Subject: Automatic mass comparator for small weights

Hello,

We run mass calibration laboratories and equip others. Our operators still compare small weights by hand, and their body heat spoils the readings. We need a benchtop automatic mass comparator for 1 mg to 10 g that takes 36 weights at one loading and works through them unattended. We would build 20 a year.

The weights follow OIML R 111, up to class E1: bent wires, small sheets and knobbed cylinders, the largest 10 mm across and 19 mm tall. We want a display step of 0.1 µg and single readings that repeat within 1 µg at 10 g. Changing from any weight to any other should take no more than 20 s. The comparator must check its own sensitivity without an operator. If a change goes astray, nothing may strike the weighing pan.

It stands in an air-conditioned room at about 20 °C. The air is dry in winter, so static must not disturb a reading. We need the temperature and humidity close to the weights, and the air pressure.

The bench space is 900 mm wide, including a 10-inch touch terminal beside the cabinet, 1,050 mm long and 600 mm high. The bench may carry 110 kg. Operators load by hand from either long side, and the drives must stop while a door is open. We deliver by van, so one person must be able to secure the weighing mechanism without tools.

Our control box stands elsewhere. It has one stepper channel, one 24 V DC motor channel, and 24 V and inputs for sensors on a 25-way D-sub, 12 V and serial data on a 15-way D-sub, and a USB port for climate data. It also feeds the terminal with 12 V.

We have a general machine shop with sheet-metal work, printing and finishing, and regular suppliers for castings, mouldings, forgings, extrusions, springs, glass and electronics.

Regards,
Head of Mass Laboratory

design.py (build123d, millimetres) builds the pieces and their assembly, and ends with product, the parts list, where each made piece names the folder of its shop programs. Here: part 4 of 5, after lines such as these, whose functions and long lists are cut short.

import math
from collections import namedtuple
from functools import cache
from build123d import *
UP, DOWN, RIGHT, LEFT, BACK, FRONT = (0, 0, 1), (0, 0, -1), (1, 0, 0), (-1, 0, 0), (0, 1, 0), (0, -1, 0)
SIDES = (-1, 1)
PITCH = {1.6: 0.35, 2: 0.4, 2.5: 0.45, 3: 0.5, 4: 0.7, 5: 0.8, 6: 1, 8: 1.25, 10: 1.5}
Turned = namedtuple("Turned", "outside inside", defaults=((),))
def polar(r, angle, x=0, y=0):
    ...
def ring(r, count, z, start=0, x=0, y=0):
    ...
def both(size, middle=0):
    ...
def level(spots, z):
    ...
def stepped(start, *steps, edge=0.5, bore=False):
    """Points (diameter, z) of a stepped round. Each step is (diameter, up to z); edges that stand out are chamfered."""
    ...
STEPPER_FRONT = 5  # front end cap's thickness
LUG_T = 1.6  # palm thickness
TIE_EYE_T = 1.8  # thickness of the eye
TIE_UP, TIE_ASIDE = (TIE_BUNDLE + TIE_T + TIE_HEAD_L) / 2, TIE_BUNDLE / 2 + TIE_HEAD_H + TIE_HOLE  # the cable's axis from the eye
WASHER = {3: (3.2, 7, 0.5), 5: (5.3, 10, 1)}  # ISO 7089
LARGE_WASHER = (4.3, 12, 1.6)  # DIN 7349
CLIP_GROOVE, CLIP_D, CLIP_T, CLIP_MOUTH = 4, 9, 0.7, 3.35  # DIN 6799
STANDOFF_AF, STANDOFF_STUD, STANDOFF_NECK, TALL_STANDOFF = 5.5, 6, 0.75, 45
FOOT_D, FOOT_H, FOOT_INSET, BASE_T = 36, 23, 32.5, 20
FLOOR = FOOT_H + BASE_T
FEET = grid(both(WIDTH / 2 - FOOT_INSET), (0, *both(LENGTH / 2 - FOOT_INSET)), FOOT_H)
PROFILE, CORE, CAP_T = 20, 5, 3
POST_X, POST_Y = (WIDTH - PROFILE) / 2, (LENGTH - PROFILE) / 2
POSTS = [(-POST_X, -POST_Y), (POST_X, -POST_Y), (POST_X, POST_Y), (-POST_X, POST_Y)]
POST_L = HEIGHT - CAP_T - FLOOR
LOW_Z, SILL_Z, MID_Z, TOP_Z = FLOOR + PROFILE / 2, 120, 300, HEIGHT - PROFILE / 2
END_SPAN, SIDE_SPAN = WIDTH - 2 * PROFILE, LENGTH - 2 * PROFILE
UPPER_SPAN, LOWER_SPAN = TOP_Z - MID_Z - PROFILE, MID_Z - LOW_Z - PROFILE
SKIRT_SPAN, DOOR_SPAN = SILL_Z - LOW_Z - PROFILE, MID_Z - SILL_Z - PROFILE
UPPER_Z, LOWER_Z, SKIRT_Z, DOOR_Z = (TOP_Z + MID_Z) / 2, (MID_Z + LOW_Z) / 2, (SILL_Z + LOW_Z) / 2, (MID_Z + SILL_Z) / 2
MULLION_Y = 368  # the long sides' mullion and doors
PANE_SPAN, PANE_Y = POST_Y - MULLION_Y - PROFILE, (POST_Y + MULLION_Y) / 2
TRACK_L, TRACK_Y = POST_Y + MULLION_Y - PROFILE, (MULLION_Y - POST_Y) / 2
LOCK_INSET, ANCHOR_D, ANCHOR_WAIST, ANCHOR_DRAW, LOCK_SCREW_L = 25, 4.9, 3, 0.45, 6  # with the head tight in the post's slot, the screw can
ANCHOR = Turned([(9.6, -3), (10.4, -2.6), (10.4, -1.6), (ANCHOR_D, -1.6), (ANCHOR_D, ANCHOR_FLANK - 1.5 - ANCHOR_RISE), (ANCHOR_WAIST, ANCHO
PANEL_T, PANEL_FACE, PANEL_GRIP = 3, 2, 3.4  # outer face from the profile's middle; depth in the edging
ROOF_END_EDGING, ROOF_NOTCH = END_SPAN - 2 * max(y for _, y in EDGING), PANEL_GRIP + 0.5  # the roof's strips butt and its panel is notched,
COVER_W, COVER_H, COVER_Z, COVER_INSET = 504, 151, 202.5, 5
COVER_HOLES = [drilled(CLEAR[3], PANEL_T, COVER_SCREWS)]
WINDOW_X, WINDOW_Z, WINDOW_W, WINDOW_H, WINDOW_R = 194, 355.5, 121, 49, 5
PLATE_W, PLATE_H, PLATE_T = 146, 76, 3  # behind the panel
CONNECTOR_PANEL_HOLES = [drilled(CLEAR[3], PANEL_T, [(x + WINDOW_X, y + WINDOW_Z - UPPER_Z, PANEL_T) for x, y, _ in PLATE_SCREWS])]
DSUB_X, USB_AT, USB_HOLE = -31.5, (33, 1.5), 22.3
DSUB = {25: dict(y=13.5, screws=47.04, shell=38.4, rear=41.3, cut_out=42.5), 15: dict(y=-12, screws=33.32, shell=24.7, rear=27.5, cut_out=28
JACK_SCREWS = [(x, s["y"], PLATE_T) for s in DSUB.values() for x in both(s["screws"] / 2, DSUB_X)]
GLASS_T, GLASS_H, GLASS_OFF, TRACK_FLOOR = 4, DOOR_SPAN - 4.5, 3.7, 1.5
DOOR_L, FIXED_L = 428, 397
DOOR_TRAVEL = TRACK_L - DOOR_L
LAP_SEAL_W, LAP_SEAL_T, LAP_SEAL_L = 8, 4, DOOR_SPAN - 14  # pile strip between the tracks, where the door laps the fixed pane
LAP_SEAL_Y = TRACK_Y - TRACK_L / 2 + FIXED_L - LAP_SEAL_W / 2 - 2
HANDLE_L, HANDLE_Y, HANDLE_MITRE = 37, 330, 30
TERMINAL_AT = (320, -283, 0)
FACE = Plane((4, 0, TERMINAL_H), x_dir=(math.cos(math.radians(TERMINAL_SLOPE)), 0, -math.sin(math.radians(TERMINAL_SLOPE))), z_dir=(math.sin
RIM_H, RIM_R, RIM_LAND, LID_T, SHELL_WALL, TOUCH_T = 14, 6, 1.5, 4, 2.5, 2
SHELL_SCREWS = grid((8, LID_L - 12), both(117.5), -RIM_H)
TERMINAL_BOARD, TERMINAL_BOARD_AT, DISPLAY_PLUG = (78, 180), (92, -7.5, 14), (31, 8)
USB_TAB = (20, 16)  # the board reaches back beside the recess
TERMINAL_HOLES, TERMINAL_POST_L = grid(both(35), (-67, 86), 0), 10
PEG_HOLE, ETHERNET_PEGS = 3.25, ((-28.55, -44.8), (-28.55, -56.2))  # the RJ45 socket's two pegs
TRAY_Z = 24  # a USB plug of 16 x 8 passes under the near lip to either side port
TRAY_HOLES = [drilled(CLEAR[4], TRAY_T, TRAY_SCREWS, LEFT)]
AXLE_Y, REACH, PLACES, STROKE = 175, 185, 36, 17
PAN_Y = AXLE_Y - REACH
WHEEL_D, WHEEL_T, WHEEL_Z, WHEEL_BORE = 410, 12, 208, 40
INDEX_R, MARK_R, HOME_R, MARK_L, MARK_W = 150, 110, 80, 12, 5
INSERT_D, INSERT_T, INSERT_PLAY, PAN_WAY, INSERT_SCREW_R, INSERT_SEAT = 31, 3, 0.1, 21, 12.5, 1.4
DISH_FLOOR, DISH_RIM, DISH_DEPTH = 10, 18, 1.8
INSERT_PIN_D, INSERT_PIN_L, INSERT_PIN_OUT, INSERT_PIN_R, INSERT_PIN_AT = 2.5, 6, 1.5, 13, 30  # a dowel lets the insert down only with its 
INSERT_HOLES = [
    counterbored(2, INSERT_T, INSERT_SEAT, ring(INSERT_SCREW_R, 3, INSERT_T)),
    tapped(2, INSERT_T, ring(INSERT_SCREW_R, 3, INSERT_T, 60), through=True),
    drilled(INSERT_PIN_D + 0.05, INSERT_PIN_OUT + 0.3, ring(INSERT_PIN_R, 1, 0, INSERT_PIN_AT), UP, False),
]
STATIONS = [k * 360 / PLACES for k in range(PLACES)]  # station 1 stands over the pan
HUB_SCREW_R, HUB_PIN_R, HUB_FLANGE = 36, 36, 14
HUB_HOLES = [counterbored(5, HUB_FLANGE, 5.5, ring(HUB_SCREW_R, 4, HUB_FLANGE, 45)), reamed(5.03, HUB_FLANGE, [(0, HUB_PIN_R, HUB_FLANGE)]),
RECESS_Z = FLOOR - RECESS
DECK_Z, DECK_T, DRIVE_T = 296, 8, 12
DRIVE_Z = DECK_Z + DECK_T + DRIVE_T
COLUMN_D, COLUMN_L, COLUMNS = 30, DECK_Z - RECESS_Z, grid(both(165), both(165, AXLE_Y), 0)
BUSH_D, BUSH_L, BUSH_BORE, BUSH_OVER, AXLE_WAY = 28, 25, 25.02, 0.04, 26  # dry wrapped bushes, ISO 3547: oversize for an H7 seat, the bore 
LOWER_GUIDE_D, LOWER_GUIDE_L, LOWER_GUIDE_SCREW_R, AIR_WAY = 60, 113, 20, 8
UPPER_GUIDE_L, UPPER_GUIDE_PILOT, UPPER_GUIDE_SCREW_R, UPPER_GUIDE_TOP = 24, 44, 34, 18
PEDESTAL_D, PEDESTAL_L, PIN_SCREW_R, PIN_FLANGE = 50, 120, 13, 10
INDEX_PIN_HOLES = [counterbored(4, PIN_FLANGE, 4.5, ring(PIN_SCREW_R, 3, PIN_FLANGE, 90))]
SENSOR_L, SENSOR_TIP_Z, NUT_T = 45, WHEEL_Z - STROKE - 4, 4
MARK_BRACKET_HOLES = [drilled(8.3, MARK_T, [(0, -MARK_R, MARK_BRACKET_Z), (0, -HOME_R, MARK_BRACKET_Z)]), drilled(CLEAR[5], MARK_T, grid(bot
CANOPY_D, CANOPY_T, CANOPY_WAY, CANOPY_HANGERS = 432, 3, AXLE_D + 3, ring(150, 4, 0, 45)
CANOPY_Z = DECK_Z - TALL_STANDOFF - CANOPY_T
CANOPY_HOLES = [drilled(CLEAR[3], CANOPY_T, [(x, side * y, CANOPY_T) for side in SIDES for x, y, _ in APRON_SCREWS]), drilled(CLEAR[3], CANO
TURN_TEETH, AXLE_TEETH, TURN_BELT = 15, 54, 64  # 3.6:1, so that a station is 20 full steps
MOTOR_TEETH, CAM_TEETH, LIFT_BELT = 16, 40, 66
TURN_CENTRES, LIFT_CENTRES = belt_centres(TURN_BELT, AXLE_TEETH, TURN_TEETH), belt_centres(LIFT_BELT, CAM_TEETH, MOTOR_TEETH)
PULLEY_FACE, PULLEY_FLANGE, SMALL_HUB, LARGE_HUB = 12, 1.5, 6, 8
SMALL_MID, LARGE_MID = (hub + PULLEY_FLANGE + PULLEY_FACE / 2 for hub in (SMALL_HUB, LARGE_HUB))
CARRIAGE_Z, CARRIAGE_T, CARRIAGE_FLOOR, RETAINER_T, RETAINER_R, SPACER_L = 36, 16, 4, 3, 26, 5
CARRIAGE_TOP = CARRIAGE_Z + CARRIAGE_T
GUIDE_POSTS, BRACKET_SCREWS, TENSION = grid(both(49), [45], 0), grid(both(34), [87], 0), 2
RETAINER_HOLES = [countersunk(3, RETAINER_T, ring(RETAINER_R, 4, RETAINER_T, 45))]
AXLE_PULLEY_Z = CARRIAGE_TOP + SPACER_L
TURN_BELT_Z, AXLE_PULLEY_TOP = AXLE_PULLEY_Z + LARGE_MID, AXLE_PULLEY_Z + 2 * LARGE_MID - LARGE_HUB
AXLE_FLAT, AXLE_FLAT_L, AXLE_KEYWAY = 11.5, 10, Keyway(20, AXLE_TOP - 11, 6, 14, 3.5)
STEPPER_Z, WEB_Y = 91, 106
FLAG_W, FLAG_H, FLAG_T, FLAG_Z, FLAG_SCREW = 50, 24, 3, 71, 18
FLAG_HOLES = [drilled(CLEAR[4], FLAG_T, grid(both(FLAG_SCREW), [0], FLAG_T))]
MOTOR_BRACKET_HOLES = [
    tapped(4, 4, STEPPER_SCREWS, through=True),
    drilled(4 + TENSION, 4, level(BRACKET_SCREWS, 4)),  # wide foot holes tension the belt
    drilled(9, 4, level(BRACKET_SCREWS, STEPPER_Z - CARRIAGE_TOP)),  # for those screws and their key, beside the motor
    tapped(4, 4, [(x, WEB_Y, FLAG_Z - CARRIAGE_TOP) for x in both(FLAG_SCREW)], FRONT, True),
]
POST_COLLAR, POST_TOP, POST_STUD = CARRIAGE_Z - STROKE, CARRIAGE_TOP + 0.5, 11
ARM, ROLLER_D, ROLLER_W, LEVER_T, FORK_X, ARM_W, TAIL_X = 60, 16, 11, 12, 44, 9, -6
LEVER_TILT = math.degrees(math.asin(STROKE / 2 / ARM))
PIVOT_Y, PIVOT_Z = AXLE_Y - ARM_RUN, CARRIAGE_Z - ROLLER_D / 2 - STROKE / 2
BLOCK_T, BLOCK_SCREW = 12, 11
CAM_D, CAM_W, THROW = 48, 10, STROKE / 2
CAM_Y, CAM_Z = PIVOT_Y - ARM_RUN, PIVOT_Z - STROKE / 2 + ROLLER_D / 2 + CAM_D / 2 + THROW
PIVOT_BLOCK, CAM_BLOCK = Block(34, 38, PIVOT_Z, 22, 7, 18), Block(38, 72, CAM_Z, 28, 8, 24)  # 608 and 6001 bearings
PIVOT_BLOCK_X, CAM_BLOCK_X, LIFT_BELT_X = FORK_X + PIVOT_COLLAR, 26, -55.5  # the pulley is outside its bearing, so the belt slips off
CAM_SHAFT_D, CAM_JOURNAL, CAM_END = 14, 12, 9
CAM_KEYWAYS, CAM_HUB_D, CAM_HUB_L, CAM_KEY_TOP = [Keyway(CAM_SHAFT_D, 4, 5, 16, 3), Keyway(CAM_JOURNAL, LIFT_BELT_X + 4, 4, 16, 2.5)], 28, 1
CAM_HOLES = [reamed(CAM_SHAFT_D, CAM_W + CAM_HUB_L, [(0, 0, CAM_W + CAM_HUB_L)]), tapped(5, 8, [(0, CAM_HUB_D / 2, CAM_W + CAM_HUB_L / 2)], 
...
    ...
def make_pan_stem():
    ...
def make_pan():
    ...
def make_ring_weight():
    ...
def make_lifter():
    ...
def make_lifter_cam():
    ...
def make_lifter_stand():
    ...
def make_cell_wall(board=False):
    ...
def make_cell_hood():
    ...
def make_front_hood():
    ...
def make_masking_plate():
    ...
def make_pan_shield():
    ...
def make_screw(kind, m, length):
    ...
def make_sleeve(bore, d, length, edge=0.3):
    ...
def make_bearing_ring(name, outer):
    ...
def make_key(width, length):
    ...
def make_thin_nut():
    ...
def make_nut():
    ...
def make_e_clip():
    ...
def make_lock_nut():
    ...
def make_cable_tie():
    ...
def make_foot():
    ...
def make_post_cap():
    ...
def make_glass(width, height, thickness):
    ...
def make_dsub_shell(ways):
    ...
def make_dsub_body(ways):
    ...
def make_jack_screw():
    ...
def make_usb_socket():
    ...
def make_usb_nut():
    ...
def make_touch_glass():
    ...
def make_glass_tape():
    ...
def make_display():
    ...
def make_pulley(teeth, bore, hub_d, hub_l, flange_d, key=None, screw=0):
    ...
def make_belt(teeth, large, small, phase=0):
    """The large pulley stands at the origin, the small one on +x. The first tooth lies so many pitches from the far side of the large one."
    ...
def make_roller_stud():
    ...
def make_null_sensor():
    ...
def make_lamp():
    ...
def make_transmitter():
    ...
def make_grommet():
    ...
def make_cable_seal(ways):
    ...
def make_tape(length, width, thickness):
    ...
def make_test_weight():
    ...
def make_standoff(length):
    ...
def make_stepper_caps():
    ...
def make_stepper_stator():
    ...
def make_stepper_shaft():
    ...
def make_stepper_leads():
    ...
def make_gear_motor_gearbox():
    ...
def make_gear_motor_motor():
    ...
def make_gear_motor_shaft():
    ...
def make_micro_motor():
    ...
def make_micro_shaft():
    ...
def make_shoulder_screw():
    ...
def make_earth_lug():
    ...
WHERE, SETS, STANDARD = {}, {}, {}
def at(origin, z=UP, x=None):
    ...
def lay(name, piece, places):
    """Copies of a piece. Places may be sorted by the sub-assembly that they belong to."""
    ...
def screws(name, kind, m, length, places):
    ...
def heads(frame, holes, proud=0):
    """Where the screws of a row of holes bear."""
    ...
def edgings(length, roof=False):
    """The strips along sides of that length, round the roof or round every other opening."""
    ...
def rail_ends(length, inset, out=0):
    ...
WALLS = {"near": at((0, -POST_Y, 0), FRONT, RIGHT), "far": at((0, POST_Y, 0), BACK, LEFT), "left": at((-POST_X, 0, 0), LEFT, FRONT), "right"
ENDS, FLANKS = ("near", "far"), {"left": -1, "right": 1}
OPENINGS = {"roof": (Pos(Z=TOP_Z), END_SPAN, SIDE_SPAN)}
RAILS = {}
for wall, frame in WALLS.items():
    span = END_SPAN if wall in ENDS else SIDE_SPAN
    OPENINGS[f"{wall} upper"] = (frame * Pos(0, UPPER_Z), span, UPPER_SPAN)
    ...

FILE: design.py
for wall, side in FLANKS.items():
    OPENINGS[f"{wall} pane"] = (WALLS[wall] * Pos(side * PANE_Y, DOOR_Z), PANE_SPAN, DOOR_SPAN)
    RAILS[f"{wall} mullion"] = (WALLS[wall] * at((side * MULLION_Y, DOOR_Z, 0), BACK, UP), DOOR_SPAN)


def panels(*names):
    return {name: OPENINGS[name][0] * Pos(Z=PANEL_FACE - PANEL_T) for name in names}


def rails(walls, *tiers):
    return {f"{wall} {tier}": RAILS[f"{wall} {tier}"][0] for wall in walls for tier in tiers}


def panes(off, y):
    return {wall: at((side * (POST_X + off) - GLASS_T / 2, y, SILL_Z + PROFILE / 2 + TRACK_FLOOR + GLASS_H / 2), RIGHT, BACK) for wall, side in FLANKS.items()}


if __name__ == "__main__":
    base, deck, drive = Pos(Z=FOOT_H), Pos(Z=DECK_Z), Pos(Z=DRIVE_Z)
    service_cover = WALLS["near"] * Pos(0, COVER_Z, PANEL_FACE)
    connector_panel = panels("near upper")["near upper"]
    connector_plate = WALLS["near"] * Pos(WINDOW_X, WINDOW_Z, PANEL_FACE - PANEL_T - PLATE_T)
    dsub = {ways: connector_plate * Pos(DSUB_X, size["y"], PLATE_T) for ways, size in DSUB.items()}
    terminal, tray = Pos(*TERMINAL_AT), Pos(0, TERMINAL_AT[1], TRAY_Z)
    wheel = Pos(0, AXLE_Y, WHEEL_Z)
    hub = wheel * Pos(Z=WHEEL_T)
    inserts = [wheel * Location((*polar(REACH, a - 90), WHEEL_T - INSERT_T), (0, 0, a)) for a in STATIONS]
    index_pin = Pos(0, AXLE_Y + INDEX_R, RECESS_Z + PEDESTAL_L)
    mark_bracket, switch_bracket = at((0, AXLE_Y, FLOOR), UP, BACK), drive * Pos(0, SWITCH_Y)
    mark_sensors = [Pos(r, AXLE_Y, SENSOR_TIP_Z - SENSOR_L) for r in (MARK_R, HOME_R)]
    lift_switches = [drive * at((0, AXLE_Y + WEB_Y + FLAG_T + SWITCH_GAP + SENSOR_L, z), FRONT) for z in SWITCH_Z]
    axle = drive * Pos(0, AXLE_Y)
    carriage, retainer = axle * Pos(Z=CARRIAGE_Z), axle * Pos(Z=CARRIAGE_TOP)
    stepper = axle * at((0, TURN_CENTRES, STEPPER_Z), DOWN, FRONT)
    flag = axle * at((0, WEB_Y, FLAG_Z), BACK, RIGHT)
    turn_pulley = stepper * Pos(Z=STEPPER_Z - TURN_BELT_Z - SMALL_MID)
    lever = drive * Location((0, PIVOT_Y, PIVOT_Z), (LEVER_TILT, 0, 0))
    rollers = [lever * at((x, y, 0), way) for x, y, way in ((-FORK_X, ARM, LEFT), (FORK_X, ARM, RIGHT), (TAIL_X, -ARM, RIGHT))]
    cam_shaft = drive * at((0, CAM_Y, CAM_Z), RIGHT, UP)
    cam, cam_pulley = cam_shaft * Pos(Z=-CAM_W / 2), drive * at((LIFT_BELT_X + LARGE_MID, CAM_Y, CAM_Z), LEFT, UP)
    pivot_bearings, cam_bearings = ([drive * at((side * x, y, z), (side, 0, 0)) for side in SIDES] for x, y, z in ((PIVOT_BLOCK_X, PIVOT_Y, PIVOT_Z), (CAM_BLOCK_X, CAM_Y, CAM_Z)))
    lift_bracket, lift_motor = drive * at((LIFT_MOTOR_X, LIFT_MOTOR_Y, 0), UP, FRONT), drive * at((LIFT_MOTOR_X, LIFT_MOTOR_Y, CAM_Z), LEFT, BACK)
    lift_pulley = lift_motor * at((0, 0, LIFT_MOTOR_X - LIFT_BELT_X - SMALL_MID), UP, FRONT)
    side_rims = [deck * at((side * DECK_W / 2, 0, DECK_T), UP, (0, side, 0)) for side in SIDES]
    end_rims = [deck * at((0, side * DECK_L / 2, DECK_T), UP, (-side, 0, 0)) for side in SIDES]
    junction, shelf = deck * Pos(*JUNCTION_AT, DECK_T + JUNCTION_STANDOFF), Pos(0, SHELF_Y, FLOOR + SHELF_POST_L)
    regulator, converter = deck * at((*REGULATOR_AT, DECK_T + REGULATOR_STANDOFF), UP, FRONT), deck * at((*CONVERTER_AT, DECK_T + CONVERTER_STANDOFF), UP, BACK)
    board_cover, transmitter = deck * at((*BOX_AT, DECK_T + TALL_STANDOFF + BOX_T), DOWN, RIGHT), deck * Pos(*TRANSMITTER_AT, DECK_T)
    canopy = Pos(0, AXLE_Y, CANOPY_Z)
    ties = [at((x, y, DECK_Z + DECK_T + TIE_UP), LEFT, UP) for x, y in DECK_TIES]
    collar = Pos(*COLUMNS[1][:2], COLLAR_Z)
    cell = Pos(0, PAN_Y, CELL_Z)
    earth_lugs = {"deck": deck * Pos(*EARTH_AT), "base": base * Pos(*BASE_EARTH_AT), "under cell": base * at(CELL_EARTH_STUD, UP, LEFT), "cell": cell * Pos(*CELL_EARTH_AT)}
    earth_springs = {"glass": [deck * at((x, y, 0), DOWN, (0, math.copysign(1, x), 0)) for x, y in GLASS_LEAVES], "axle": [drive * at((0, AXLE_LEAF_Y, 0), UP, LEFT)]}
    door_brackets = [deck * at((side * DOOR_BRACKET_X, DOOR_SWITCH_Y, 0), DOWN, (0, side, 0)) for side in SIDES]
    door_switches = [deck * at((side * (DOOR_SWITCH_TIP - DOOR_SWITCH_L), DOOR_SWITCH_Y, -DOOR_SWITCH_DROP), (side, 0, 0)) for side in SIDES]
    nut_seats = {"marks": [(mark_bracket, MARK_BRACKET_HOLES[0])], "lift": [(switch_bracket, SWITCH_BRACKET_HOLES[0])], "doors": [(place, DOOR_BRACKET_HOLES[0]) for place in door_brackets]}
    rear_wall, front_wall = (cell * at((0, y + WALL_T / 2, 0), FRONT, RIGHT) for y in WALL_Y)
    eccentric = Pos(SETTER_AT[0], PAN_Y + SETTER_AT[1], FLOOR)
    transport_screw = cell * at((0, WALL_Y[1] + WALL_T / 2 + LOCK_TRAVEL, LOCK_Z), BACK, RIGHT)
    trim_nuts, trim_springs = ([cell * Pos(*p) for p in level(TRIM_AT, z)] for z in (TRIM_NUT_Z, TRIM_NUT_TOP))
    (hood, front_hood), cup = (cell * at((0, y, 0), UP, BACK) for y in HOOD_Y), cell * Pos(0, COIL_Y, ROOM_Z)
    stop_plates = [cell * at((x - STOP_PLATE_T / 2, 0, STOP_PLATE_Z), RIGHT, BACK) for x in both(WALL_X)]
    limit_screws = {part: [place for seats in groups for place in heads(cell, seats, LIMIT_OUT + LIMIT_GAP)] for part, groups in (("beam", BEAM_HOLES[-2:]), ("load post", LOAD_POST_HOLES[-2:]))}
    limit_nuts = {part: [place * Pos(Z=FRAME_HALF - abs(place.position.X)) for place in places] for part, places in limit_screws.items()}
    tare, adjuster_tops = cell * at((0, LOAD_DEPTH, TARE_Z), BACK, RIGHT), [Pos(x, PAN_Y + y, FLOOR + ADJUSTER_L) for x, y in ADJUSTERS]
    former, stem = cell * Pos(0, COIL_Y, BEAM_Z - FORMER_H), cell * Pos(Z=HIGH_PLANE)
    flexures = {f"{tier} {end}": [cell * at((x, y, z), way, RIGHT) for x in xs] for tier, z, way in (("upper", HIGH_PLANE, UP), ("lower", LOW_PLANE, DOWN)) for end, xs, y in (("front", FRONT_X, FRONT_HINGE), ("rear", REAR_X, REAR_HINGE))}
    flexures["pivot"] = [cell * at((x, *BEAM_PIVOT[1:]), BACK, RIGHT) for x in PIVOT_X]
    link = cell * at((0, LINK_Y, BEAM_MID - LINK_SPAN / 2), BACK, RIGHT)
    null_sensor = cell * at((0, FRAME_Y[0], BEAM_MID), FRONT, RIGHT)
    micro_motor = cell * at((STAND_X + STAND_WALL, TAPPET_Y, TAPPET_Z), LEFT, BACK)
    tappet = cell * at((-TAPPET_W / 2, TAPPET_Y, TAPPET_Z + TAPPET_THROW), RIGHT, BACK)

    # each strip is clamped to two parts of the cell
    clamps = {}
    for (tier, end), rear, front in ((("upper", "front"), "upper guide", "post top"), (("upper", "rear"), "frame top", "upper guide"), (("lower", "front"), "lower guide", "post foot"), (("lower", "rear"), "frame foot", "lower guide")):
        for strip in flexures[f"{tier} {end}"]:
            for part, place in zip((rear, front), sorted((strip * Pos(0, y, STRIP_T) for y in both(FLEXURE_SPAN / 2)), key=lambda p: p.position.Y)):
                clamps.setdefault(part, []).append(place)
    for strip, span, parts in [*[(f, FLEXURE_SPAN, ("crossbar", "bridge")) for f in flexures["pivot"]], (link, LINK_SPAN, ("post lug", "nose"))]:
        for part, place in zip(parts, sorted((strip * Pos(0, y, STRIP_T) for y in both(span / 2)), key=lambda p: p.position.Z)):
            clamps.setdefault(part, []).append(place)

    assembly = Compound(children=[
        *lay("Base", make_base(), base),  # Base
        *lay("Foot", make_foot(), [Pos(*p) for p in FEET]),  # Foot
        *lay("Post", make_post(), [Location((x, y, FLOOR), (0, 0, 180 + 90 * k)) for k, (x, y) in enumerate(POSTS)]),  # Post
        *screws("Post screw", "ISO10642", 6, 30, [base * at((x, y, 0), DOWN) for x, y in POSTS]),  # Post screw
        *lay("Post cap", make_post_cap(), [Pos(x, y, FLOOR + POST_L) for x, y in POSTS]),  # Post cap
        *lay("End rail", make_rail(END_SPAN), rails(ENDS, "low", "mid")),  # End rail
        *lay("Side rail", make_rail(SIDE_SPAN), rails(FLANKS, "low", "sill", "mid")),  # Side rail
        *lay("Mullion", make_rail(DOOR_SPAN), rails(FLANKS, "mullion")),  # Mullion
        *lay("Near top rail", make_rail(END_SPAN, True), rails(["near"], "top")),  # Near top rail
        *lay("Far top rail", make_rail(END_SPAN, True), rails(["far"], "top")),  # Far top rail
        *lay("Side top rail", make_rail(SIDE_SPAN, True), rails(FLANKS, "top")),  # Side top rail
        *lay("Anchor", turned(ANCHOR), {name: [place * end for end in rail_ends(length, 0)] for name, (place, length) in RAILS.items()}),  # Anchor

        *lay("Anchor screw", make_screw("ISO4027", 5, LOCK_SCREW_L), {name: [place * end for end in rail_ends(length, LOCK_INSET, ANCHOR_WAIST / 2 + ANCHOR_DRAW + LOCK_SCREW_L)] for name, (place, length) in RAILS.items()}),  # Anchor screw
        *lay("End edging", make_edging(END_SPAN), edgings(END_SPAN)),  # End edging
        *lay("Side edging", make_edging(SIDE_SPAN), edgings(SIDE_SPAN)),  # Side edging
        *lay("Roof side edging", make_roof_edging(SIDE_SPAN), edgings(SIDE_SPAN, roof=True)),  # Roof side edging
        *lay("Roof end edging", make_roof_edging(ROOF_END_EDGING), edgings(END_SPAN, roof=True)),  # Roof end edging
        *lay("Upper edging", make_edging(UPPER_SPAN), edgings(UPPER_SPAN)),  # Upper edging
        *lay("Lower edging", make_edging(LOWER_SPAN), edgings(LOWER_SPAN)),  # Lower edging
        *lay("Skirt edging", make_edging(SKIRT_SPAN), edgings(SKIRT_SPAN)),  # Skirt edging
        *lay("Pane edging", make_edging(DOOR_SPAN), edgings(DOOR_SPAN)),  # Pane edging
        *lay("Short edging", make_edging(PANE_SPAN), edgings(PANE_SPAN)),  # Short edging
        *lay("Roof panel", make_roof_panel(), panels("roof")),  # Roof panel
        *lay("Side panel", make_side_panel(), {f"{wall} upper": at((side * (POST_X + PANEL_FACE - PANEL_T / 2) - PANEL_T / 2, 0, UPPER_Z), RIGHT, BACK) for wall, side in FLANKS.items()}),  # Side panel
        *lay("Skirt panel", make_panel(SIDE_SPAN, SKIRT_SPAN), panels("left lower", "right lower")),  # Skirt panel
        *lay("Upper end panel", make_panel(END_SPAN, UPPER_SPAN), panels("far upper")),  # Upper end panel
        *lay("Lower end panel", make_panel(END_SPAN, LOWER_SPAN), panels("far lower")),  # Lower end panel
        *lay("Service panel", make_service_panel(), panels("near lower")),  # Service panel
        *lay("Service cover", make_service_cover(), service_cover),  # Service cover
        *screws("Cover screw", "ISO7045", 3, 6, heads(service_cover, COVER_HOLES[0])),  # Cover screw
        *lay("Connector panel", make_connector_panel(), panels("near upper")),  # Connector panel
        *lay("Connector plate", make_connector_plate(), connector_plate),  # Connector plate
        *screws("Plate screw", "ISO7045", 3, 6, heads(connector_panel, CONNECTOR_PANEL_HOLES[0])),  # Plate screw
        *lay("Control socket shell", make_dsub_shell(25), dsub[25]),  # Control socket shell
        *lay("Control socket", make_dsub_body(25), dsub[25]),  # Control socket
        *lay("Cell socket shell", make_dsub_shell(15), dsub[15]),  # Cell socket shell
        *lay("Cell socket", make_dsub_body(15), dsub[15]),  # Cell socket
        *lay("Jack screw", make_jack_screw(), [connector_plate * Pos(x, y, z + 1) for x, y, z in JACK_SCREWS]),  # Jack screw
        *lay("USB socket", make_usb_socket(), connector_plate * Pos(*USB_AT, PLATE_T)),  # USB socket
        *lay("USB nut", make_usb_nut(), connector_plate * Pos(*USB_AT)),  # USB nut
        *lay("Small pane", make_glass(PANE_SPAN + 2 * PANEL_GRIP, DOOR_SPAN + 2 * PANEL_GRIP, PANEL_T), panels("left pane", "right pane")),  # Small pane
        *lay("Door track", make_door_track(), {wall: [at((side * POST_X, TRACK_Y + end * TRACK_L / 2, DOOR_Z - end * DOOR_SPAN / 2), (0, -end, 0), RIGHT) for end in (1, -1)] for wall, side in FLANKS.items()}),  # Door track
        *lay("Fixed pane", make_glass(FIXED_L, GLASS_H, GLASS_T), panes(-GLASS_OFF, TRACK_Y - (TRACK_L - FIXED_L) / 2)),  # Fixed pane
        *lay("Door", make_glass(DOOR_L, GLASS_H, GLASS_T), panes(GLASS_OFF, TRACK_Y + DOOR_TRAVEL / 2)),  # Door
        *lay("Door handle", make_door_handle(), {wall: at((side * (POST_X + GLASS_OFF + GLASS_T / 2), HANDLE_Y, DOOR_Z - side * HANDLE_L / 2), (0, 0, side), (side, 0, 0)) for wall, side in FLANKS.items()}),  # Door handle
        *lay("Door magnet", make_sleeve(0, DOOR_MAGNET_D, DOOR_MAGNET_T, 0.15), {wall: deck * at((side * GLASS_FACES[1][0], DOOR_SWITCH_Y, -DOOR_SWITCH_DROP), (-side, 0, 0)) for wall, side in FLANKS.items()}),  # Door magnet
        *lay("Lap seal", make_tape(LAP_SEAL_L, LAP_SEAL_W, LAP_SEAL_T), {wall: at((side * (GLASS_FACES[0][0] + GLASS_T), LAP_SEAL_Y, DOOR_Z), (side, 0, 0), UP) for wall, side in FLANKS.items()}),  # Lap seal
        *lay("Tray", make_tray(), tray),  # Tray
        *screws("Tray screw", "ISO7380", 4, 10, heads(tray, TRAY_HOLES[0])),  # Tray screw
        *lay("Terminal base", make_terminal_base(), terminal),  # Terminal base
        *lay("Terminal bezel", make_terminal_bezel(), terminal),  # Terminal bezel
        *lay("Glass tape", make_glass_tape(), terminal),  # Glass tape
        *lay("Touch glass", make_touch_glass(), terminal),  # Touch glass
        *lay("Display", make_display(), terminal),  # Display
        *lay("Terminal board", make_board(TERMINAL_BOARD, tuple(TERMINAL_HOLES), USB_TAB, ETHERNET_PEGS), terminal * Pos(*TERMINAL_BOARD_AT)),  # Terminal board
        *screws("Terminal board screw", "TAPPING", 2.9, 9.5, [terminal * Pos(*TERMINAL_BOARD_AT) * Pos(*p) * Pos(Z=BOARD_T) for p in TERMINAL_HOLES]),  # Terminal board screw
        *screws("Shell screw", "TAPPING", 2.9, 9.5, [terminal * FACE.location * at((x, y, z - LID_T + 2), DOWN) for x, y, z in SHELL_SCREWS]),  # Shell screw
        *lay("Column", make_column(), [Pos(x, y, RECESS_Z) for x, y, _ in COLUMNS]),  # Column
        *lay("Pedestal", make_pedestal(), Pos(0, AXLE_Y + INDEX_R, RECESS_Z)),  # Pedestal
        *screws("Pillar screw", "ISO10642", 8, 30, [base * at(p, DOWN) for p in PILLAR_SCREWS]),  # Pillar screw
        *lay("Cell dowel", make_sleeve(0, CELL_DOWEL_D, CELL_DOWEL_L), heads(base, BASE_DOWELS[0], -CELL_DOWEL_IN)),  # Cell dowel
        *lay("Cell eccentric", make_cell_eccentric(), eccentric),  # Cell eccentric
        *lay("Eccentric washer", make_sleeve(*WASHER[5], 0), heads(eccentric, SETTER_HOLES[0])),  # Eccentric washer
        *screws("Eccentric screw", "ISO4762", 5, 40, heads(eccentric, SETTER_HOLES[0], WASHER[5][2])),  # Eccentric screw
        *lay("Pedestal dowel", make_sleeve(0, 5, 20), heads(base, BASE_DOWELS[1], -BASE_DOWELS[1].depth)),  # Pedestal dowel
        *lay("Level", make_sleeve(0, LEVEL_D, LEVEL_H, 0.8), Pos(*LEVEL_AT, FLOOR)),  # Level
        *lay("Index pin", make_index_pin(), index_pin),  # Index pin
        *screws("Index pin screw", "ISO4762", 4, 16, heads(index_pin, INDEX_PIN_HOLES[0])),  # Index pin screw
        *lay("Lower guide", make_lower_guide(), Pos(0, AXLE_Y, RECESS_Z)),  # Lower guide
        *screws("Lower guide screw", "ISO10642", 6, 30, [base * at(p, DOWN) for p in LOWER_GUIDE_SCREWS]),  # Lower guide screw
        *lay("Upper guide", make_upper_guide(), deck * Pos(0, AXLE_Y)),  # Upper guide
        *screws("Upper guide screw", "ISO4762", 5, 30, heads(deck * Pos(Z=DECK_T), DRIVE_PLATE_HOLES[1])),  # Upper guide screw
        *lay("Axle bush", make_sleeve(BUSH_BORE, BUSH_D + BUSH_OVER, BUSH_L, 0.6), [Pos(0, AXLE_Y, z) for z in (RECESS_Z + LOWER_GUIDE_L - BUSH_L, DECK_Z - UPPER_GUIDE_L)]),  # Axle bush
        *lay("Mark bracket", make_mark_bracket(), mark_bracket),  # Mark bracket
        *screws("Mark bracket screw", "ISO4762", 5, 12, heads(mark_bracket, MARK_BRACKET_HOLES[1])),  # Mark bracket screw
        *lay("Mark sensor", make_sleeve(0, 8, SENSOR_L), mark_sensors),  # Mark sensor
        *lay("Lift switch", make_sleeve(0, 8, SENSOR_L), lift_switches),  # Lift switch
        *lay("Door bracket", make_door_bracket(), door_brackets),  # Door bracket
        *screws("Door bracket screw", "ISO7380", 3, 8, [p for place in door_brackets for p in heads(place, DOOR_BRACKET_HOLES[1])]),  # Door bracket screw
        *lay("Door switch", make_sleeve(0, 8, DOOR_SWITCH_L), door_switches),  # Door switch
        *lay("Sensor nut", make_thin_nut(), {name: [nut for place, holes in seats for p in heads(place, holes) for nut in (p, p * at((0, 0, -holes.depth), DOWN))] for name, seats in nut_seats.items()}),  # Sensor nut
        *lay("Axle", make_axle(), wheel),  # Axle
        *lay("Wheel", make_wheel(), wheel),  # Wheel
        *lay("Hub", make_hub(), hub),  # Hub
        *screws("Hub screw", "ISO4762", 5, 16, heads(hub, HUB_HOLES[0])),  # Hub screw
        *screws("Hub set screw", "ISO4026", 6, 12, heads(hub, HUB_HOLES[2], AXLE_FLAT + 12 - 25)),  # Hub set screw
        *lay("Hub dowel", make_sleeve(0, 5, 20), wheel * Pos(0, HUB_PIN_R, 2)),  # Hub dowel
        *lay("Index bush", make_sleeve(5, 8, WHEEL_T, 0.6), [wheel * Pos(*p) for p in ring(INDEX_R, PLACES, 0)]),  # Index bush
        *lay("Insert", make_insert(), inserts),  # Insert
        *lay("Insert dowel", make_sleeve(0, INSERT_PIN_D, INSERT_PIN_L, 0.1), [place * Pos(*INSERT_HOLES[2].spots[0]) * Pos(Z=INSERT_PIN_OUT - INSERT_PIN_L) for place in inserts]),  # Insert dowel
        *lay("Insert screw", make_screw("ISO1207", 2, 6), [p for place in inserts for p in heads(place, INSERT_HOLES[0])]),  # Insert screw
        *lay("Test weight", make_test_weight(), [place * Pos(Z=INSERT_T - DISH_DEPTH) for place in inserts[:2]]),  # Test weight
        *lay("Deck", make_deck(), deck),  # Deck
        *lay("Side gasket", make_tape(SIDE_SPAN, DECK_T, GASKET_T), [deck * at((side * DECK_W / 2, 0, DECK_T / 2), (side, 0, 0), BACK) for side in SIDES]),  # Side gasket
        *lay("End gasket", make_tape(DECK_W, DECK_T, GASKET_T), [deck * at((0, side * DECK_L / 2, DECK_T / 2), (0, side, 0), RIGHT) for side in SIDES]),  # End gasket
        *lay("Side rim", make_deck_rim(SIDE_RIM_L, SIDE_RIM_SCREWS), side_rims),  # Side rim
        *lay("End rim", make_deck_rim(END_RIM_L, END_RIM_SCREWS), end_rims),  # End rim
        *screws("Rim screw", "ISO7380", 4, 8, [deck * Pos(x, y, z + RIM_WALL) for x, y, z in RIM_SCREWS]),  # Rim screw
        *lay("Grommet", make_grommet(), {"deck": [deck * Pos(*p) for p in GROMMETS], "cell": rear_wall * Pos(0, CABLE_WAY_Z)}),  # Grommet
        *lay("Probe cable seal", make_cable_seal(PROBE_WAYS), deck * Pos(*GROMMETS[0])),  # Probe cable seal
        *lay("Cell cable seal", make_cable_seal(CELL_WAYS), {"deck": deck * Pos(*GROMMETS[2]), "cell": rear_wall * Pos(0, CABLE_WAY_Z)}),  # Cell cable seal
        *lay("Sensor cable seal", make_cable_seal(SENSOR_WAYS), deck * Pos(*GROMMETS[1])),  # Sensor cable seal
        *lay("Cable tie", make_cable_tie(), ties),  # Cable tie
        *screws("Tie screw", "ISO7380", 4, 8, [tie * at((TIE_EYE_T - TIE_UP, 0, -TIE_ASIDE), RIGHT) for tie in ties]),  # Tie screw
        *lay("Earth lug", make_earth_lug(), earth_lugs),  # Earth lug
        *screws("Earth screw", "ISO7380", 4, 8, {name: lug * Pos(Z=LUG_T) for name, lug in earth_lugs.items()}),  # Earth screw
        *lay("Earth spring", make_earth_spring(), earth_springs),  # Earth spring
        *screws("Earth spring screw", "ISO7380", 3, 6, {name: [p for place in places for p in heads(place, EARTH_SPRING_HOLES[0])] for name, places in earth_springs.items()}),  # Earth spring screw
        *lay("Lamp", make_lamp(), [deck * at((x, AXLE_Y, 0), DOWN, RIGHT) for x in both(LAMP_X)]),  # Lamp
        *screws("Lamp screw", "ISO7380", 3, 12, [deck * at((x, y, -LAMP_T), DOWN) for x, y, _ in LAMP_SCREWS]),  # Lamp screw
        *lay("Tall standoff", make_standoff(TALL_STANDOFF), {"lid": [deck * at(p, DOWN) for p in CANOPY_SCREWS], "cover": [deck * Pos(*p) for p in level(BOX_SCREWS, DECK_T)]}),  # Tall standoff
        *lay("Magazine lid", make_magazine_lid(), canopy),  # Magazine lid
        *screws("Lid screw", "ISO7380", 3, 8, heads(canopy, CANOPY_HOLES[1])),  # Lid screw
        *lay("Magazine apron", make_magazine_apron(), [canopy * Rot(Z=turn) for turn in (0, 180)]),  # Magazine apron
        *screws("Apron screw", "ISO7380", 3, 10, heads(canopy, CANOPY_HOLES[0])),  # Apron screw
        *lay("Port cap", make_port_cap(), canopy * Pos(0, -REACH, CANOPY_T)),  # Port cap
        *lay("Board cover", make_board_cover(), board_cover),  # Board cover
        *screws("Board cover screw", "ISO7380", 3, 6, heads(board_cover, BOX_HOLES[0])),  # Board cover screw
        *lay("Junction standoff", make_standoff(JUNCTION_STANDOFF), [junction * Pos(*p) for p in board_holes(JUNCTION_BOARD, z=-JUNCTION_STANDOFF)]),  # Junction standoff
        *lay("Junction board", make_board(JUNCTION_BOARD), junction),  # Junction board
        *lay("Drive plate", make_drive_plate(), deck * Pos(Z=DECK_T)),  # Drive plate
        *screws("Column screw", "ISO4762", 8, 25, heads(deck * Pos(Z=DECK_T), DRIVE_PLATE_HOLES[0])),  # Column screw
        *lay("Guide post", make_guide_post(), [axle * Pos(*p) for p in GUIDE_POSTS]),  # Guide post
        *lay("Stop knob", make_stop_knob(), [axle * Pos(x, y, POST_TOP) for x, y, _ in GUIDE_POSTS]),  # Stop knob
        *lay("Carriage", make_carriage(), carriage),  # Carriage
        *lay("Carriage bush", make_sleeve(10, 16 + BUSH_OVER, CARRIAGE_T, 0.5), [carriage * Pos(*p) for p in GUIDE_POSTS]),  # Carriage bush
        *lay("Axle bearing outer", make_bearing_ring("6004", True), carriage * Pos(Z=CARRIAGE_FLOOR)),  # Axle bearing outer
        *lay("Axle bearing inner", make_bearing_ring("6004", False), carriage * Pos(Z=CARRIAGE_FLOOR)),  # Axle bearing inner
        *lay("Bearing retainer", make_bearing_retainer(), retainer),  # Bearing retainer
        *screws("Retainer screw", "ISO10642", 3, 10, heads(retainer, RETAINER_HOLES[0])),  # Retainer screw
        *lay("Pulley spacer", make_pulley_spacer(), retainer),  # Pulley spacer
        *lay("Axle key", make_key(*AXLE_KEYWAY[2:4]), wheel * key_seat(AXLE_KEYWAY)),  # Axle key
        *lay("Axle pulley", make_pulley(AXLE_TEETH, 20, 40, LARGE_HUB, 90, (6, 2.8)), axle * Pos(Z=AXLE_PULLEY_Z)),  # Axle pulley
        *lay("Axle cap", make_axle_cap(), axle * Pos(Z=AXLE_PULLEY_TOP)),  # Axle cap
        *screws("Axle screw", "ISO4762", 8, 20, axle * Pos(Z=AXLE_PULLEY_TOP + 4)),  # Axle screw
        *lay("Motor bracket", make_motor_bracket(), retainer),  # Motor bracket
        *lay("Motor bracket washer", make_sleeve(*LARGE_WASHER, 0), heads(retainer, MOTOR_BRACKET_HOLES[1])),  # Motor bracket washer
        *screws("Motor bracket screw", "ISO4762", 4, 12, heads(retainer, MOTOR_BRACKET_HOLES[1], LARGE_WASHER[2])),  # Motor bracket screw
        *lay("Switch flag", make_switch_flag(), flag),  # Switch flag
        *screws("Switch flag screw", "ISO7380", 4, 8, heads(flag, FLAG_HOLES[0])),  # Switch flag screw
        *lay("Rotation motor", make_stepper_caps(), stepper),  # Rotation motor
        *lay("Rotation motor stator", make_stepper_stator(), stepper),  # Rotation motor stator
        *lay("Rotation motor leads", make_stepper_leads(), stepper),  # Rotation motor leads
        *lay("Rotation motor shaft", make_stepper_shaft(), stepper),  # Rotation motor shaft
        *screws("Rotation motor screw", "ISO4762", 4, 10, heads(retainer, MOTOR_BRACKET_HOLES[0], STEPPER_FRONT)),  # Rotation motor screw
        *lay("Rotation pulley", make_pulley(TURN_TEETH, 8, 18, SMALL_HUB, 28, screw=4), turn_pulley),  # Rotation pulley
        *lay("Motor pulley", make_pulley(MOTOR_TEETH, 8, 18, SMALL_HUB, 28, screw=4), lift_pulley),  # Motor pulley
        *screws("Pulley set screw", "ISO4026", 4, 5, {"rotation": turn_pulley * at((0, 8.5, SMALL_HUB / 2), BACK), "lift": lift_pulley * at((0, 8, SMALL_HUB / 2), BACK)}),  # Pulley set screw
        *lay("Rotation belt", make_belt(TURN_BELT, AXLE_TEETH, TURN_TEETH, 0.5), axle * at((0, 0, TURN_BELT_Z), UP, BACK)),  # Rotation belt
        *lay("Lift lever", make_lift_lever(), lever),  # Lift lever
        *lay("Pivot pin", make_pivot_pin(), [lever * at((side * FORK_X, 0, 0), (side, 0, 0)) for side in SIDES]),  # Pivot pin
        *lay("Roller stud", make_roller_stud(), rollers),  # Roller stud
        *lay("Roller", make_sleeve(9.1, ROLLER_D, ROLLER_W), [place * Pos(Z=0.6) for place in rollers]),  # Roller
        *lay("Roller nut", make_lock_nut(), [place * at((0, 0, -ARM_W), DOWN) for place in rollers]),  # Roller nut
        *lay("Pivot block", make_bearing_block(PIVOT_BLOCK), [drive * at((side * (PIVOT_BLOCK_X + BLOCK_T), PIVOT_Y, 0), (-side, 0, 0), (0, -side, 0)) for side in SIDES]),  # Pivot block
        *lay("Pivot bearing outer", make_bearing_ring("608", True), pivot_bearings),  # Pivot bearing outer
        *lay("Pivot bearing inner", make_bearing_ring("608", False), pivot_bearings),  # Pivot bearing inner
        *lay("Cam block", make_bearing_block(CAM_BLOCK), [drive * at((side * (CAM_BLOCK_X + BLOCK_T), CAM_Y, 0), (-side, 0, 0), (0, -side, 0)) for side in SIDES]),  # Cam block
        *lay("Cam bearing outer", make_bearing_ring("6001", True), cam_bearings),  # Cam bearing outer
        *lay("Cam bearing inner", make_bearing_ring("6001", False), cam_bearings),  # Cam bearing inner
        *screws("Block screw", "ISO4762", 5, 20, heads(deck * Pos(Z=DECK_T), DRIVE_PLATE_HOLES[-1])),  # Block screw
        *lay("Cam shaft", make_cam_shaft(), cam_shaft),  # Cam shaft
        *lay("Cam key", make_key(*CAM_KEYWAYS[0][2:4]), cam_shaft * key_seat(CAM_KEYWAYS[0])),  # Cam key
        *lay("Cam pulley key", make_key(*CAM_KEYWAYS[1][2:4]), cam_shaft * key_seat(CAM_KEYWAYS[1])),  # Cam pulley key
        *lay("Lift cam", make_lift_cam(), cam),  # Lift cam
        *screws("Cam set screw", "ISO4026", 5, 6, heads(cam, CAM_HOLES[1], -1.01)),  # Cam set screw
        *lay("Cam pulley", make_pulley(CAM_TEETH, CAM_JOURNAL, 40, LARGE_HUB, 70, (4, 1.8), 5), cam_pulley),  # Cam pulley
        *screws("Cam pulley screw", "ISO4026", 5, 12, cam_pulley * at((0, CAM_JOURNAL / 2 + 11.99, LARGE_HUB / 2), BACK)),  # Cam pulley screw
        *lay("Lift bracket", make_lift_bracket(), lift_bracket),  # Lift bracket

        *lay("Lift bracket washer", make_sleeve(*WASHER[5], 0), heads(lift_bracket, LIFT_BRACKET_HOLES[1])),  # Lift bracket washer
        *screws("Lift bracket screw", "ISO4762", 5, 12, heads(lift_bracket, LIFT_BRACKET_HOLES[1], WASHER[5][2])),  # Lift bracket screw
        *lay("Lift gearbox", make_gear_motor_gearbox(), lift_motor),  # Lift gearbox
        *lay("Lift motor", make_gear_motor_motor(), lift_motor),  # Lift motor
        *lay("Lift motor shaft", make_gear_motor_shaft(), lift_motor),  # Lift motor shaft
        *screws("Lift motor screw", "ISO4762", 3, 10, heads(lift_bracket, LIFT_BRACKET_HOLES[0])),  # Lift motor screw
        *lay("Lift belt", make_belt(LIFT_BELT, CAM_TEETH, MOTOR_TEETH), drive * at((LIFT_BELT_X, CAM_Y, CAM_Z), LEFT, FRONT)),  # Lift belt
        *lay("Switch bracket", make_switch_bracket(), switch_bracket),  # Switch bracket
        *screws("Switch bracket screw", "ISO4762", 4, 10, heads(switch_bracket, SWITCH_BRACKET_HOLES[1])),  # Switch bracket screw
        *lay("Shelf post", make_shelf_post(), [Pos(x, y, FLOOR) for x, y, _ in SHELF_FOOT_SCREWS]),  # Shelf post
        *screws("Shelf post screw", "ISO10642", 5, 30, [base * at(p, DOWN) for p in SHELF_FOOT_SCREWS]),  # Shelf post screw
        *lay("Shelf", make_shelf(), shelf),  # Shelf
        *screws("Shelf screw", "ISO4762", 5, 16, heads(shelf, SHELF_HOLES[0])),  # Shelf screw
        *lay("Climate transmitter", make_transmitter(), transmitter),  # Climate transmitter
        *screws("Transmitter screw", "ISO7380", 3, 8, [deck * Pos(*p) for p in level(TRANSMITTER_SCREWS, DECK_T + 2)]),  # Transmitter screw
        *lay("Probe collar", make_probe_collar(), collar),  # Probe collar
        *screws("Collar set screw", "ISO4026", 5, 8, heads(collar, COLLAR_HOLES[1])),  # Collar set screw
        *lay("Climate probe", make_sleeve(0, PROBE_D, 70, 1), collar * Pos(0, -PROBE_OFF, -10)),  # Climate probe
        *screws("Probe set screw", "ISO4026", 4, 6, heads(collar, COLLAR_HOLES[2])),  # Probe set screw
        *lay("Sub plate", make_sub_plate(), cell),  # Sub plate
        *lay("Adjuster", make_adjuster(), [Pos(x, PAN_Y + y, FLOOR) for x, y in ADJUSTERS]),  # Adjuster
        *lay("Adjuster washer", make_sleeve(*LARGE_WASHER, 0), adjuster_tops),  # Adjuster washer
        *screws("Adjuster screw", "ISO4762", 4, 35, [top * Pos(Z=LARGE_WASHER[2]) for top in adjuster_tops]),  # Adjuster screw
        *screws("Sub plate screw", "ISO10642", 4, 20, heads(cell, SUB_PLATE_HOLES[-1])),  # Sub plate screw
        *lay("Cell frame", make_cell_frame(), cell),  # Cell frame
        *lay("Trim screw", make_trim_screw(), [cell * Pos(*p) for p in level(TRIM_AT, TRIM_TIP_Z)]),  # Trim screw
        *lay("Trim nut", make_trim_nut(), trim_nuts),  # Trim nut
        *lay("Trim spring", make_trim_spring(), trim_springs),  # Trim spring
        *lay("Trim nut washer", make_sleeve(*WASHER[3], 0), [p for nut in trim_nuts for p in heads(nut, TRIM_NUT_HOLES[1])]),  # Trim nut washer
        *screws("Trim nut screw", "ISO4762", 3, 16, [p for nut in trim_nuts for p in heads(nut, TRIM_NUT_HOLES[1], WASHER[3][2])]),  # Trim nut screw
        *lay("Stop plate", make_stop_plate(), stop_plates),  # Stop plate
        *screws("Stop plate screw", "ISO4762", 3, 25, [p for place in stop_plates for p in heads(place, STOP_PLATE_HOLES[0])]),  # Stop plate screw
        *lay("Limit screw", make_screw("ISO4027", 4, LIMIT_L), limit_screws),  # Limit screw
        *lay("Limit nut", make_nut(), limit_nuts),  # Limit nut
        *lay("Magnet cup", make_magnet_cup(), cup),  # Magnet cup
        *screws("Cup screw", "ISO10642", 4, 12, heads(cell, CELL_FRAME_HOLES[4])),  # Cup screw
        *lay("Magnet", make_sleeve(0, MAGNET_D, MAGNET_T), cup * Pos(Z=CUP_FLOOR)),  # Magnet
        *lay("Pole piece", make_pole_piece(), cup * Pos(Z=CUP_FLOOR + MAGNET_T)),  # Pole piece
        *lay("Thermistor", make_sleeve(0, 5, 3), cup * Pos(0, -23, 0)),  # Thermistor
        *lay("Beam", make_beam(), cell),  # Beam
        *lay("Coil former", make_coil_former(), former),  # Coil former
        *lay("Coil", make_sleeve(FORMER_D + 0.1, 30.6, 8, 0.2), former * Pos(Z=1)),  # Coil
        *screws("Coil screw", "ISO10642", 3, 10, heads(former, FORMER_HOLES[0])),  # Coil screw
        *lay("Trim stud", turned(Turned(stepped(-MAST_L, (3, 0), edge=0.35))), cell * Pos(0, MAST_Y, BEAM_Z + MAST_L)),  # Trim stud
        *lay("Trim weight", make_trim_weight(), [cell * Pos(0, MAST_Y, z) for z in (POISE_Z - POISE_T, POISE_Z)]),  # Trim weight
        *lay("Beam stop pin", make_sleeve(0, 4, 40), cell * at((FRAME_HALF, STOP_Y, BEAM_MID), LEFT)),  # Beam stop pin
        *lay("Pivot bridge", make_pivot_bridge(), cell),  # Pivot bridge
        *screws("Bridge screw", "ISO10642", 3, 16, heads(cell, BRIDGE_HOLES[0])),  # Bridge screw
        *lay("Load post", make_load_post(), cell),  # Load post
        *lay("Tare weight", make_tare_weight(), tare),  # Tare weight
        *screws("Tare screw", "ISO10642", 3, 16, heads(tare, TARE_HOLES[0])),  # Tare screw
        *lay("Parallel guide", make_parallel_guide(), [cell * Pos(Z=z) for z in (HIGH_PLANE - GUIDE_T, LOW_PLANE)]),  # Parallel guide
        *lay("Flexure", make_flexure(), flexures),  # Flexure
        *lay("Link", make_link(), link),  # Link
        *lay("Clamp plate", make_clamp_plate(), clamps),  # Clamp plate
        *screws("Flexure screw", "ISO4762", 2, 5, {part: [plate * Pos(x, 0, CLAMP_T) for plate in plates for x in both(CLAMP_PITCH / 2)] for part, plates in clamps.items()}),  # Flexure screw
        *lay("Null sensor", make_null_sensor(), null_sensor),  # Null sensor
        *screws("Null sensor screw", "ISO4762", 3, 8, heads(cell, CELL_FRAME_HOLES[5], 2.5)),  # Null sensor screw
        *lay("Pan stem", make_pan_stem(), stem),  # Pan stem
        *screws("Stem set screw", "ISO4026", 3, 4, cell * at((0, STEM_FLAT + 4, STEM_LOCK_Z), BACK)),  # Stem set screw
        *lay("Pan key", make_sleeve(0, KEY_PIN, 6, 0.1), stem * at((-3, 0, STEM_HOLES[0].spots[0][2]), RIGHT)),  # Pan key
        *lay("Pan", make_pan(), cell * Pos(Z=PAN_Z)),  # Pan
        *lay("Lifter stand", make_lifter_stand(), cell),  # Lifter stand
        *lay("Adjustment motor", make_micro_motor(), micro_motor),  # Adjustment motor
        *lay("Adjustment motor shaft", make_micro_shaft(), micro_motor),  # Adjustment motor shaft
        *screws("Adjustment motor screw", "ISO4762", 1.6, 3, heads(cell, STAND_HOLES[1])),  # Adjustment motor screw
        *lay("Lifter cam", make_lifter_cam(), tappet),  # Lifter cam
        *screws("Lifter cam screw", "ISO4026", 2.5, 4, heads(tappet, TAPPET_HOLES[1], -0.5)),  # Lifter cam screw
        *lay("Lifter", make_lifter(), cell * Pos(Z=LIFTER_Z)),  # Lifter
        *lay("Lifter pivot", make_shoulder_screw(), heads(cell, STAND_HOLES[2])),  # Lifter pivot
        *lay("Adjustment weight", make_ring_weight(), cell * Pos(Z=RING_Z)),  # Adjustment weight
        *lay("Cell wall", make_cell_wall(), front_wall),  # Cell wall
        *lay("Transport screw", make_transport_screw(), transport_screw),  # Transport screw
        *lay("Transport wire", make_transport_wire(), transport_screw * Pos(Z=LOCK_END + LOCK_WIRE_IN - LOCK_WIRE_L)),  # Transport wire
        *lay("Transport clip", make_e_clip(), transport_screw * Pos(Z=LOCK_CLIP_Z - CLIP_T)),  # Transport clip
        *lay("Board wall", make_cell_wall(True), rear_wall),  # Board wall
        *lay("Regulator standoff", make_standoff(REGULATOR_STANDOFF), [regulator * Pos(*p) for p in board_holes(REGULATOR_BOARD, z=-REGULATOR_STANDOFF)]),  # Regulator standoff
        *lay("Regulator board", make_board(REGULATOR_BOARD), regulator),  # Regulator board
        *lay("Converter standoff", make_standoff(CONVERTER_STANDOFF), [converter * Pos(*p) for p in board_holes(CONVERTER_BOARD, z=-CONVERTER_STANDOFF)]),  # Converter standoff
        *lay("Converter board", make_board(CONVERTER_BOARD), converter),  # Converter board
        *screws("Board screw", "ISO7045", 3, 5, {name: [place * Pos(*p) for p in board_holes(size, z=BOARD_T)] for name, place, size in (("junction", junction, JUNCTION_BOARD), ("regulator", regulator, REGULATOR_BOARD), ("converter", converter, CONVERTER_BOARD))}),  # Board screw
        *lay("Cell hood", make_cell_hood(), hood),  # Cell hood
        *lay("Front hood", make_front_hood(), front_hood),  # Front hood
        *screws("Hood screw", "ISO7380", 3, 8, heads(hood, REAR_HOOD[1][0]) + heads(front_hood, FRONT_HOOD[1][0])),  # Hood screw
        *lay("Masking plate", make_masking_plate(), [cell * at((0, 0, HOOD_TOP), UP, way) for way in (RIGHT, LEFT)]),  # Masking plate
        *lay("Pan shield", make_pan_shield(), [cell * at((0, 0, HOOD_TOP + MASK_T), UP, way) for way in (RIGHT, LEFT)]),  # Pan shield
    ])

    # ============================================================ product
    def copies(*names):
        return [copy for name in names for copy in (SETS[name] if name in SETS else [name])]

    def put(names, way, travel):
        return {"put": copies(*names) if isinstance(names, list) else copies(names), "from": list(way), "travel": travel}

    def each(name, travel, way=UP):
        """Steps in which each copy comes along that direction of its own."""
        steps = {}
        for copy in copies(name):
            axis = (WHERE[copy] * Pos(*way)).position - WHERE[copy].position
            steps.setdefault(tuple(round(v, 4) + 0.0 for v in axis), []).append(copy)
        return [put(group, axis, travel) for axis, group in steps.items()]

    def first(name):
        return {"put": copies(name)}

    def aside(name, steps, way, travel):
        return [{"group": name, "steps": steps}, put(f"@{name}", way, travel)]

    def pairs(ones, others, how):
        ones, others = copies(ones), copies(others)
        return [[a, b, how] for a, b in zip(ones, others * (len(ones) // len(others)))]

    def of(names, group):
        return [copy for name in names for copy in SETS.get((name, group), [])]

    def made(material, finish, folder=None, **more):
        return {"material": material, "finish": finish, **({"folder": folder} if folder else {}), **more}

    def bought(name, material, finish, grams, **more):
        return {"bought": name, "material": material, "finish": finish, "grams": grams, **more}

    def thread(male, d, start, end, pitch=None):
        return {"male": male, "d": d, "pitch": pitch or PITCH[d], "from": list(start), "to": list(end)}

    def bores(spots, d, depth):
        return [thread(False, d, p, (p[0], p[1], p[2] - depth)) for p in spots]

    def standoff(length):
        return bought(f"male-female hexagon standoff M3 x {length} + 6, 5.5 across flats, brass", "brass", "brass", round(0.22 * length + 0.1, 1), threads=[thread(True, 3, (0, 0, -STANDOFF_NECK), (0, 0, -STANDOFF_STUD)), *bores([(0, 0, length)], 3, min(length - 1.5, STANDOFF_STUD))])

    def hinge(name, on, moves, place, axis, span=None, **more):
        return {"name": name, "type": "hinge", "on": on, "moves": moves, "at": list(place.position), "axis": list(axis), **({"range": list(span)} if span else {}), **more}

    def slide(name, on, moves, place, axis, span, **more):
        return {**hinge(name, on, moves, place, axis, span, **more), "type": "slide"}

    def cable(d, *points, finish="grey plastic"):
        """Straight runs between points of the frame, or (body, point), with a bend of 3.5 diameters' radius at each."""
        owners, spots = zip(*[(p[0], Vector(p[1])) if isinstance(p[0], str) else ("frame", Vector(p)) for p in points])
        runs = [b - a for a, b in zip(spots, spots[1:])]
        way = [(owners[0], spots[0], runs[0])]
        for body, spot, before, after in zip(owners[1:], spots[1:], runs, runs[1:]):
            back = 3.5 * d * math.tan(math.radians(before.get_angle(after) / 2))
            way += [(body, spot - before.normalized() * back, before), (body, spot + after.normalized() * back, after)]
        way.append((owners[-1], spots[-1], runs[-1]))
        return {"d": d, "finish": finish, "through": [[body, list(spot), list(run.normalized())] for body, spot, run in way]}

    def spot(frame, *place):
        return tuple((frame * Pos(*place)).position)

    def plug(board, place, clear):
        """The plug's back, and the first bend of its cable."""
        return [spot(board, *place, BOARD_T + PLUG_H + z) for z in (0, clear)]

    ALU, EXTRUDED, SHEET, STAINLESS = "aluminium 6061-T6", "aluminium 6063-T6", "aluminium 5052-H32", "stainless steel 303"
    PANEL_PAINT, BARE, ANODISED, SILVER, DARK = "#d4d4d4 paint", "aluminium", "#d8dadb anodised aluminium", "#d2d5d4 anodised aluminium", "#6b6d6d anodised aluminium"
    STEPPER, GEAR_MOTOR, MICRO_MOTOR = "NEMA stepper motor 23, 56 x 112, D shaft 8, 3 N m", "planetary gear motor 36 mm, 24 V, 60 rpm, 3 N m, encoder", "micro metal gear motor N20, 6 V, 30 rpm"
    SCREEN, TRACK_ROLLER, USB = "10 inch touch display with cover glass, 5 V 3 W", "stud track roller KR 16, M6", "USB-A panel socket, round bezel M22, with nut"
    DSUB_25, DSUB_15 = "D-sub socket 25-way, solder cups, 5 A", "D-sub socket 15-way, solder cups, 5 A"
    RAIL_KINDS = ["End rail", "Side rail", "Mullion", "Near top rail", "Far top rail", "Side top rail"]
    EDGING_KINDS = [f"{kind} edging" for kind in ("End", "Side", "Roof side", "Roof end", "Upper", "Lower", "Skirt", "Pane", "Short")]
    PANEL_KINDS = ["Roof panel", "Side panel", "Skirt panel", "Upper end panel", "Lower end panel", "Service panel", "Connector panel"]
    pieces = {
        "Base": made(ALU, "#f0f0f0 paint"),
        **{name: made(EXTRUDED, SILVER) for name in ("Post", "End rail", "Side rail", "Mullion", "Door handle", "Side rim", "End rim")},
        "Near top rail": made(EXTRUDED, SILVER, "end_top_rail"),
        "Far top rail": made(EXTRUDED, DARK, "end_top_rail"),
        "Side top rail": made(EXTRUDED, DARK),
        **{name: made("rubber EPDM", "#333333 rubber") for name in EDGING_KINDS},
        **{name: made(SHEET, PANEL_PAINT) for name in (*PANEL_KINDS, "Service cover")},
        "Connector plate": made("stainless steel 304", "#b0aaa6 stainless steel"),
        "Door track": made("PVC", "#333333 plastic"),
        "Tray": made(SHEET, "#e2e2e2 paint"),
        "Terminal bezel": made("PA12", "#e4e4e4 paint"),
        "Terminal base": made("PA12", "#262626 paint"),
        **{f"{name} board": made("FR4", "green plastic") for name in ("Terminal", "Junction", "Regulator", "Converter")},
        **{name: made(ALU, ANODISED) for name in ("Pedestal", "Lower guide", "Upper guide", "Wheel", "Hub", "Deck", "Drive plate", "Carriage", "Bearing retainer", "Lift lever", "Pivot block", "Cam block", "Shelf", "Shelf post", "Probe collar")},
        **{name: made(ALU, ANODISED) for name in ("Pivot bridge", "Stop plate", "Lifter", "Lifter stand")},
        **{name: made(ALU, BARE) for name in ("Insert", "Pan", "Load post", "Parallel guide", "Beam", "Coil former", "Masking plate", "Pan shield", "Board wall", "Port cap")},  # bare, to drain static
        **{name: made(SHEET, BARE) for name in ("Cell hood", "Front hood", "Magazine lid", "Magazine apron", "Board cover")},
        **{name: made(STAINLESS, "stainless steel") for name in ("Column", "Axle", "Axle cap", "Pulley spacer", "Pivot pin", "Cam shaft")},
        **{name: made("steel DC01", "zinc steel") for name in ("Mark bracket", "Motor bracket", "Lift bracket", "Switch bracket", "Switch flag", "Door bracket")},
        "Index pin": made("stainless steel 420", "stainless steel"),
        "Lift cam": made("steel C45", "steel"),
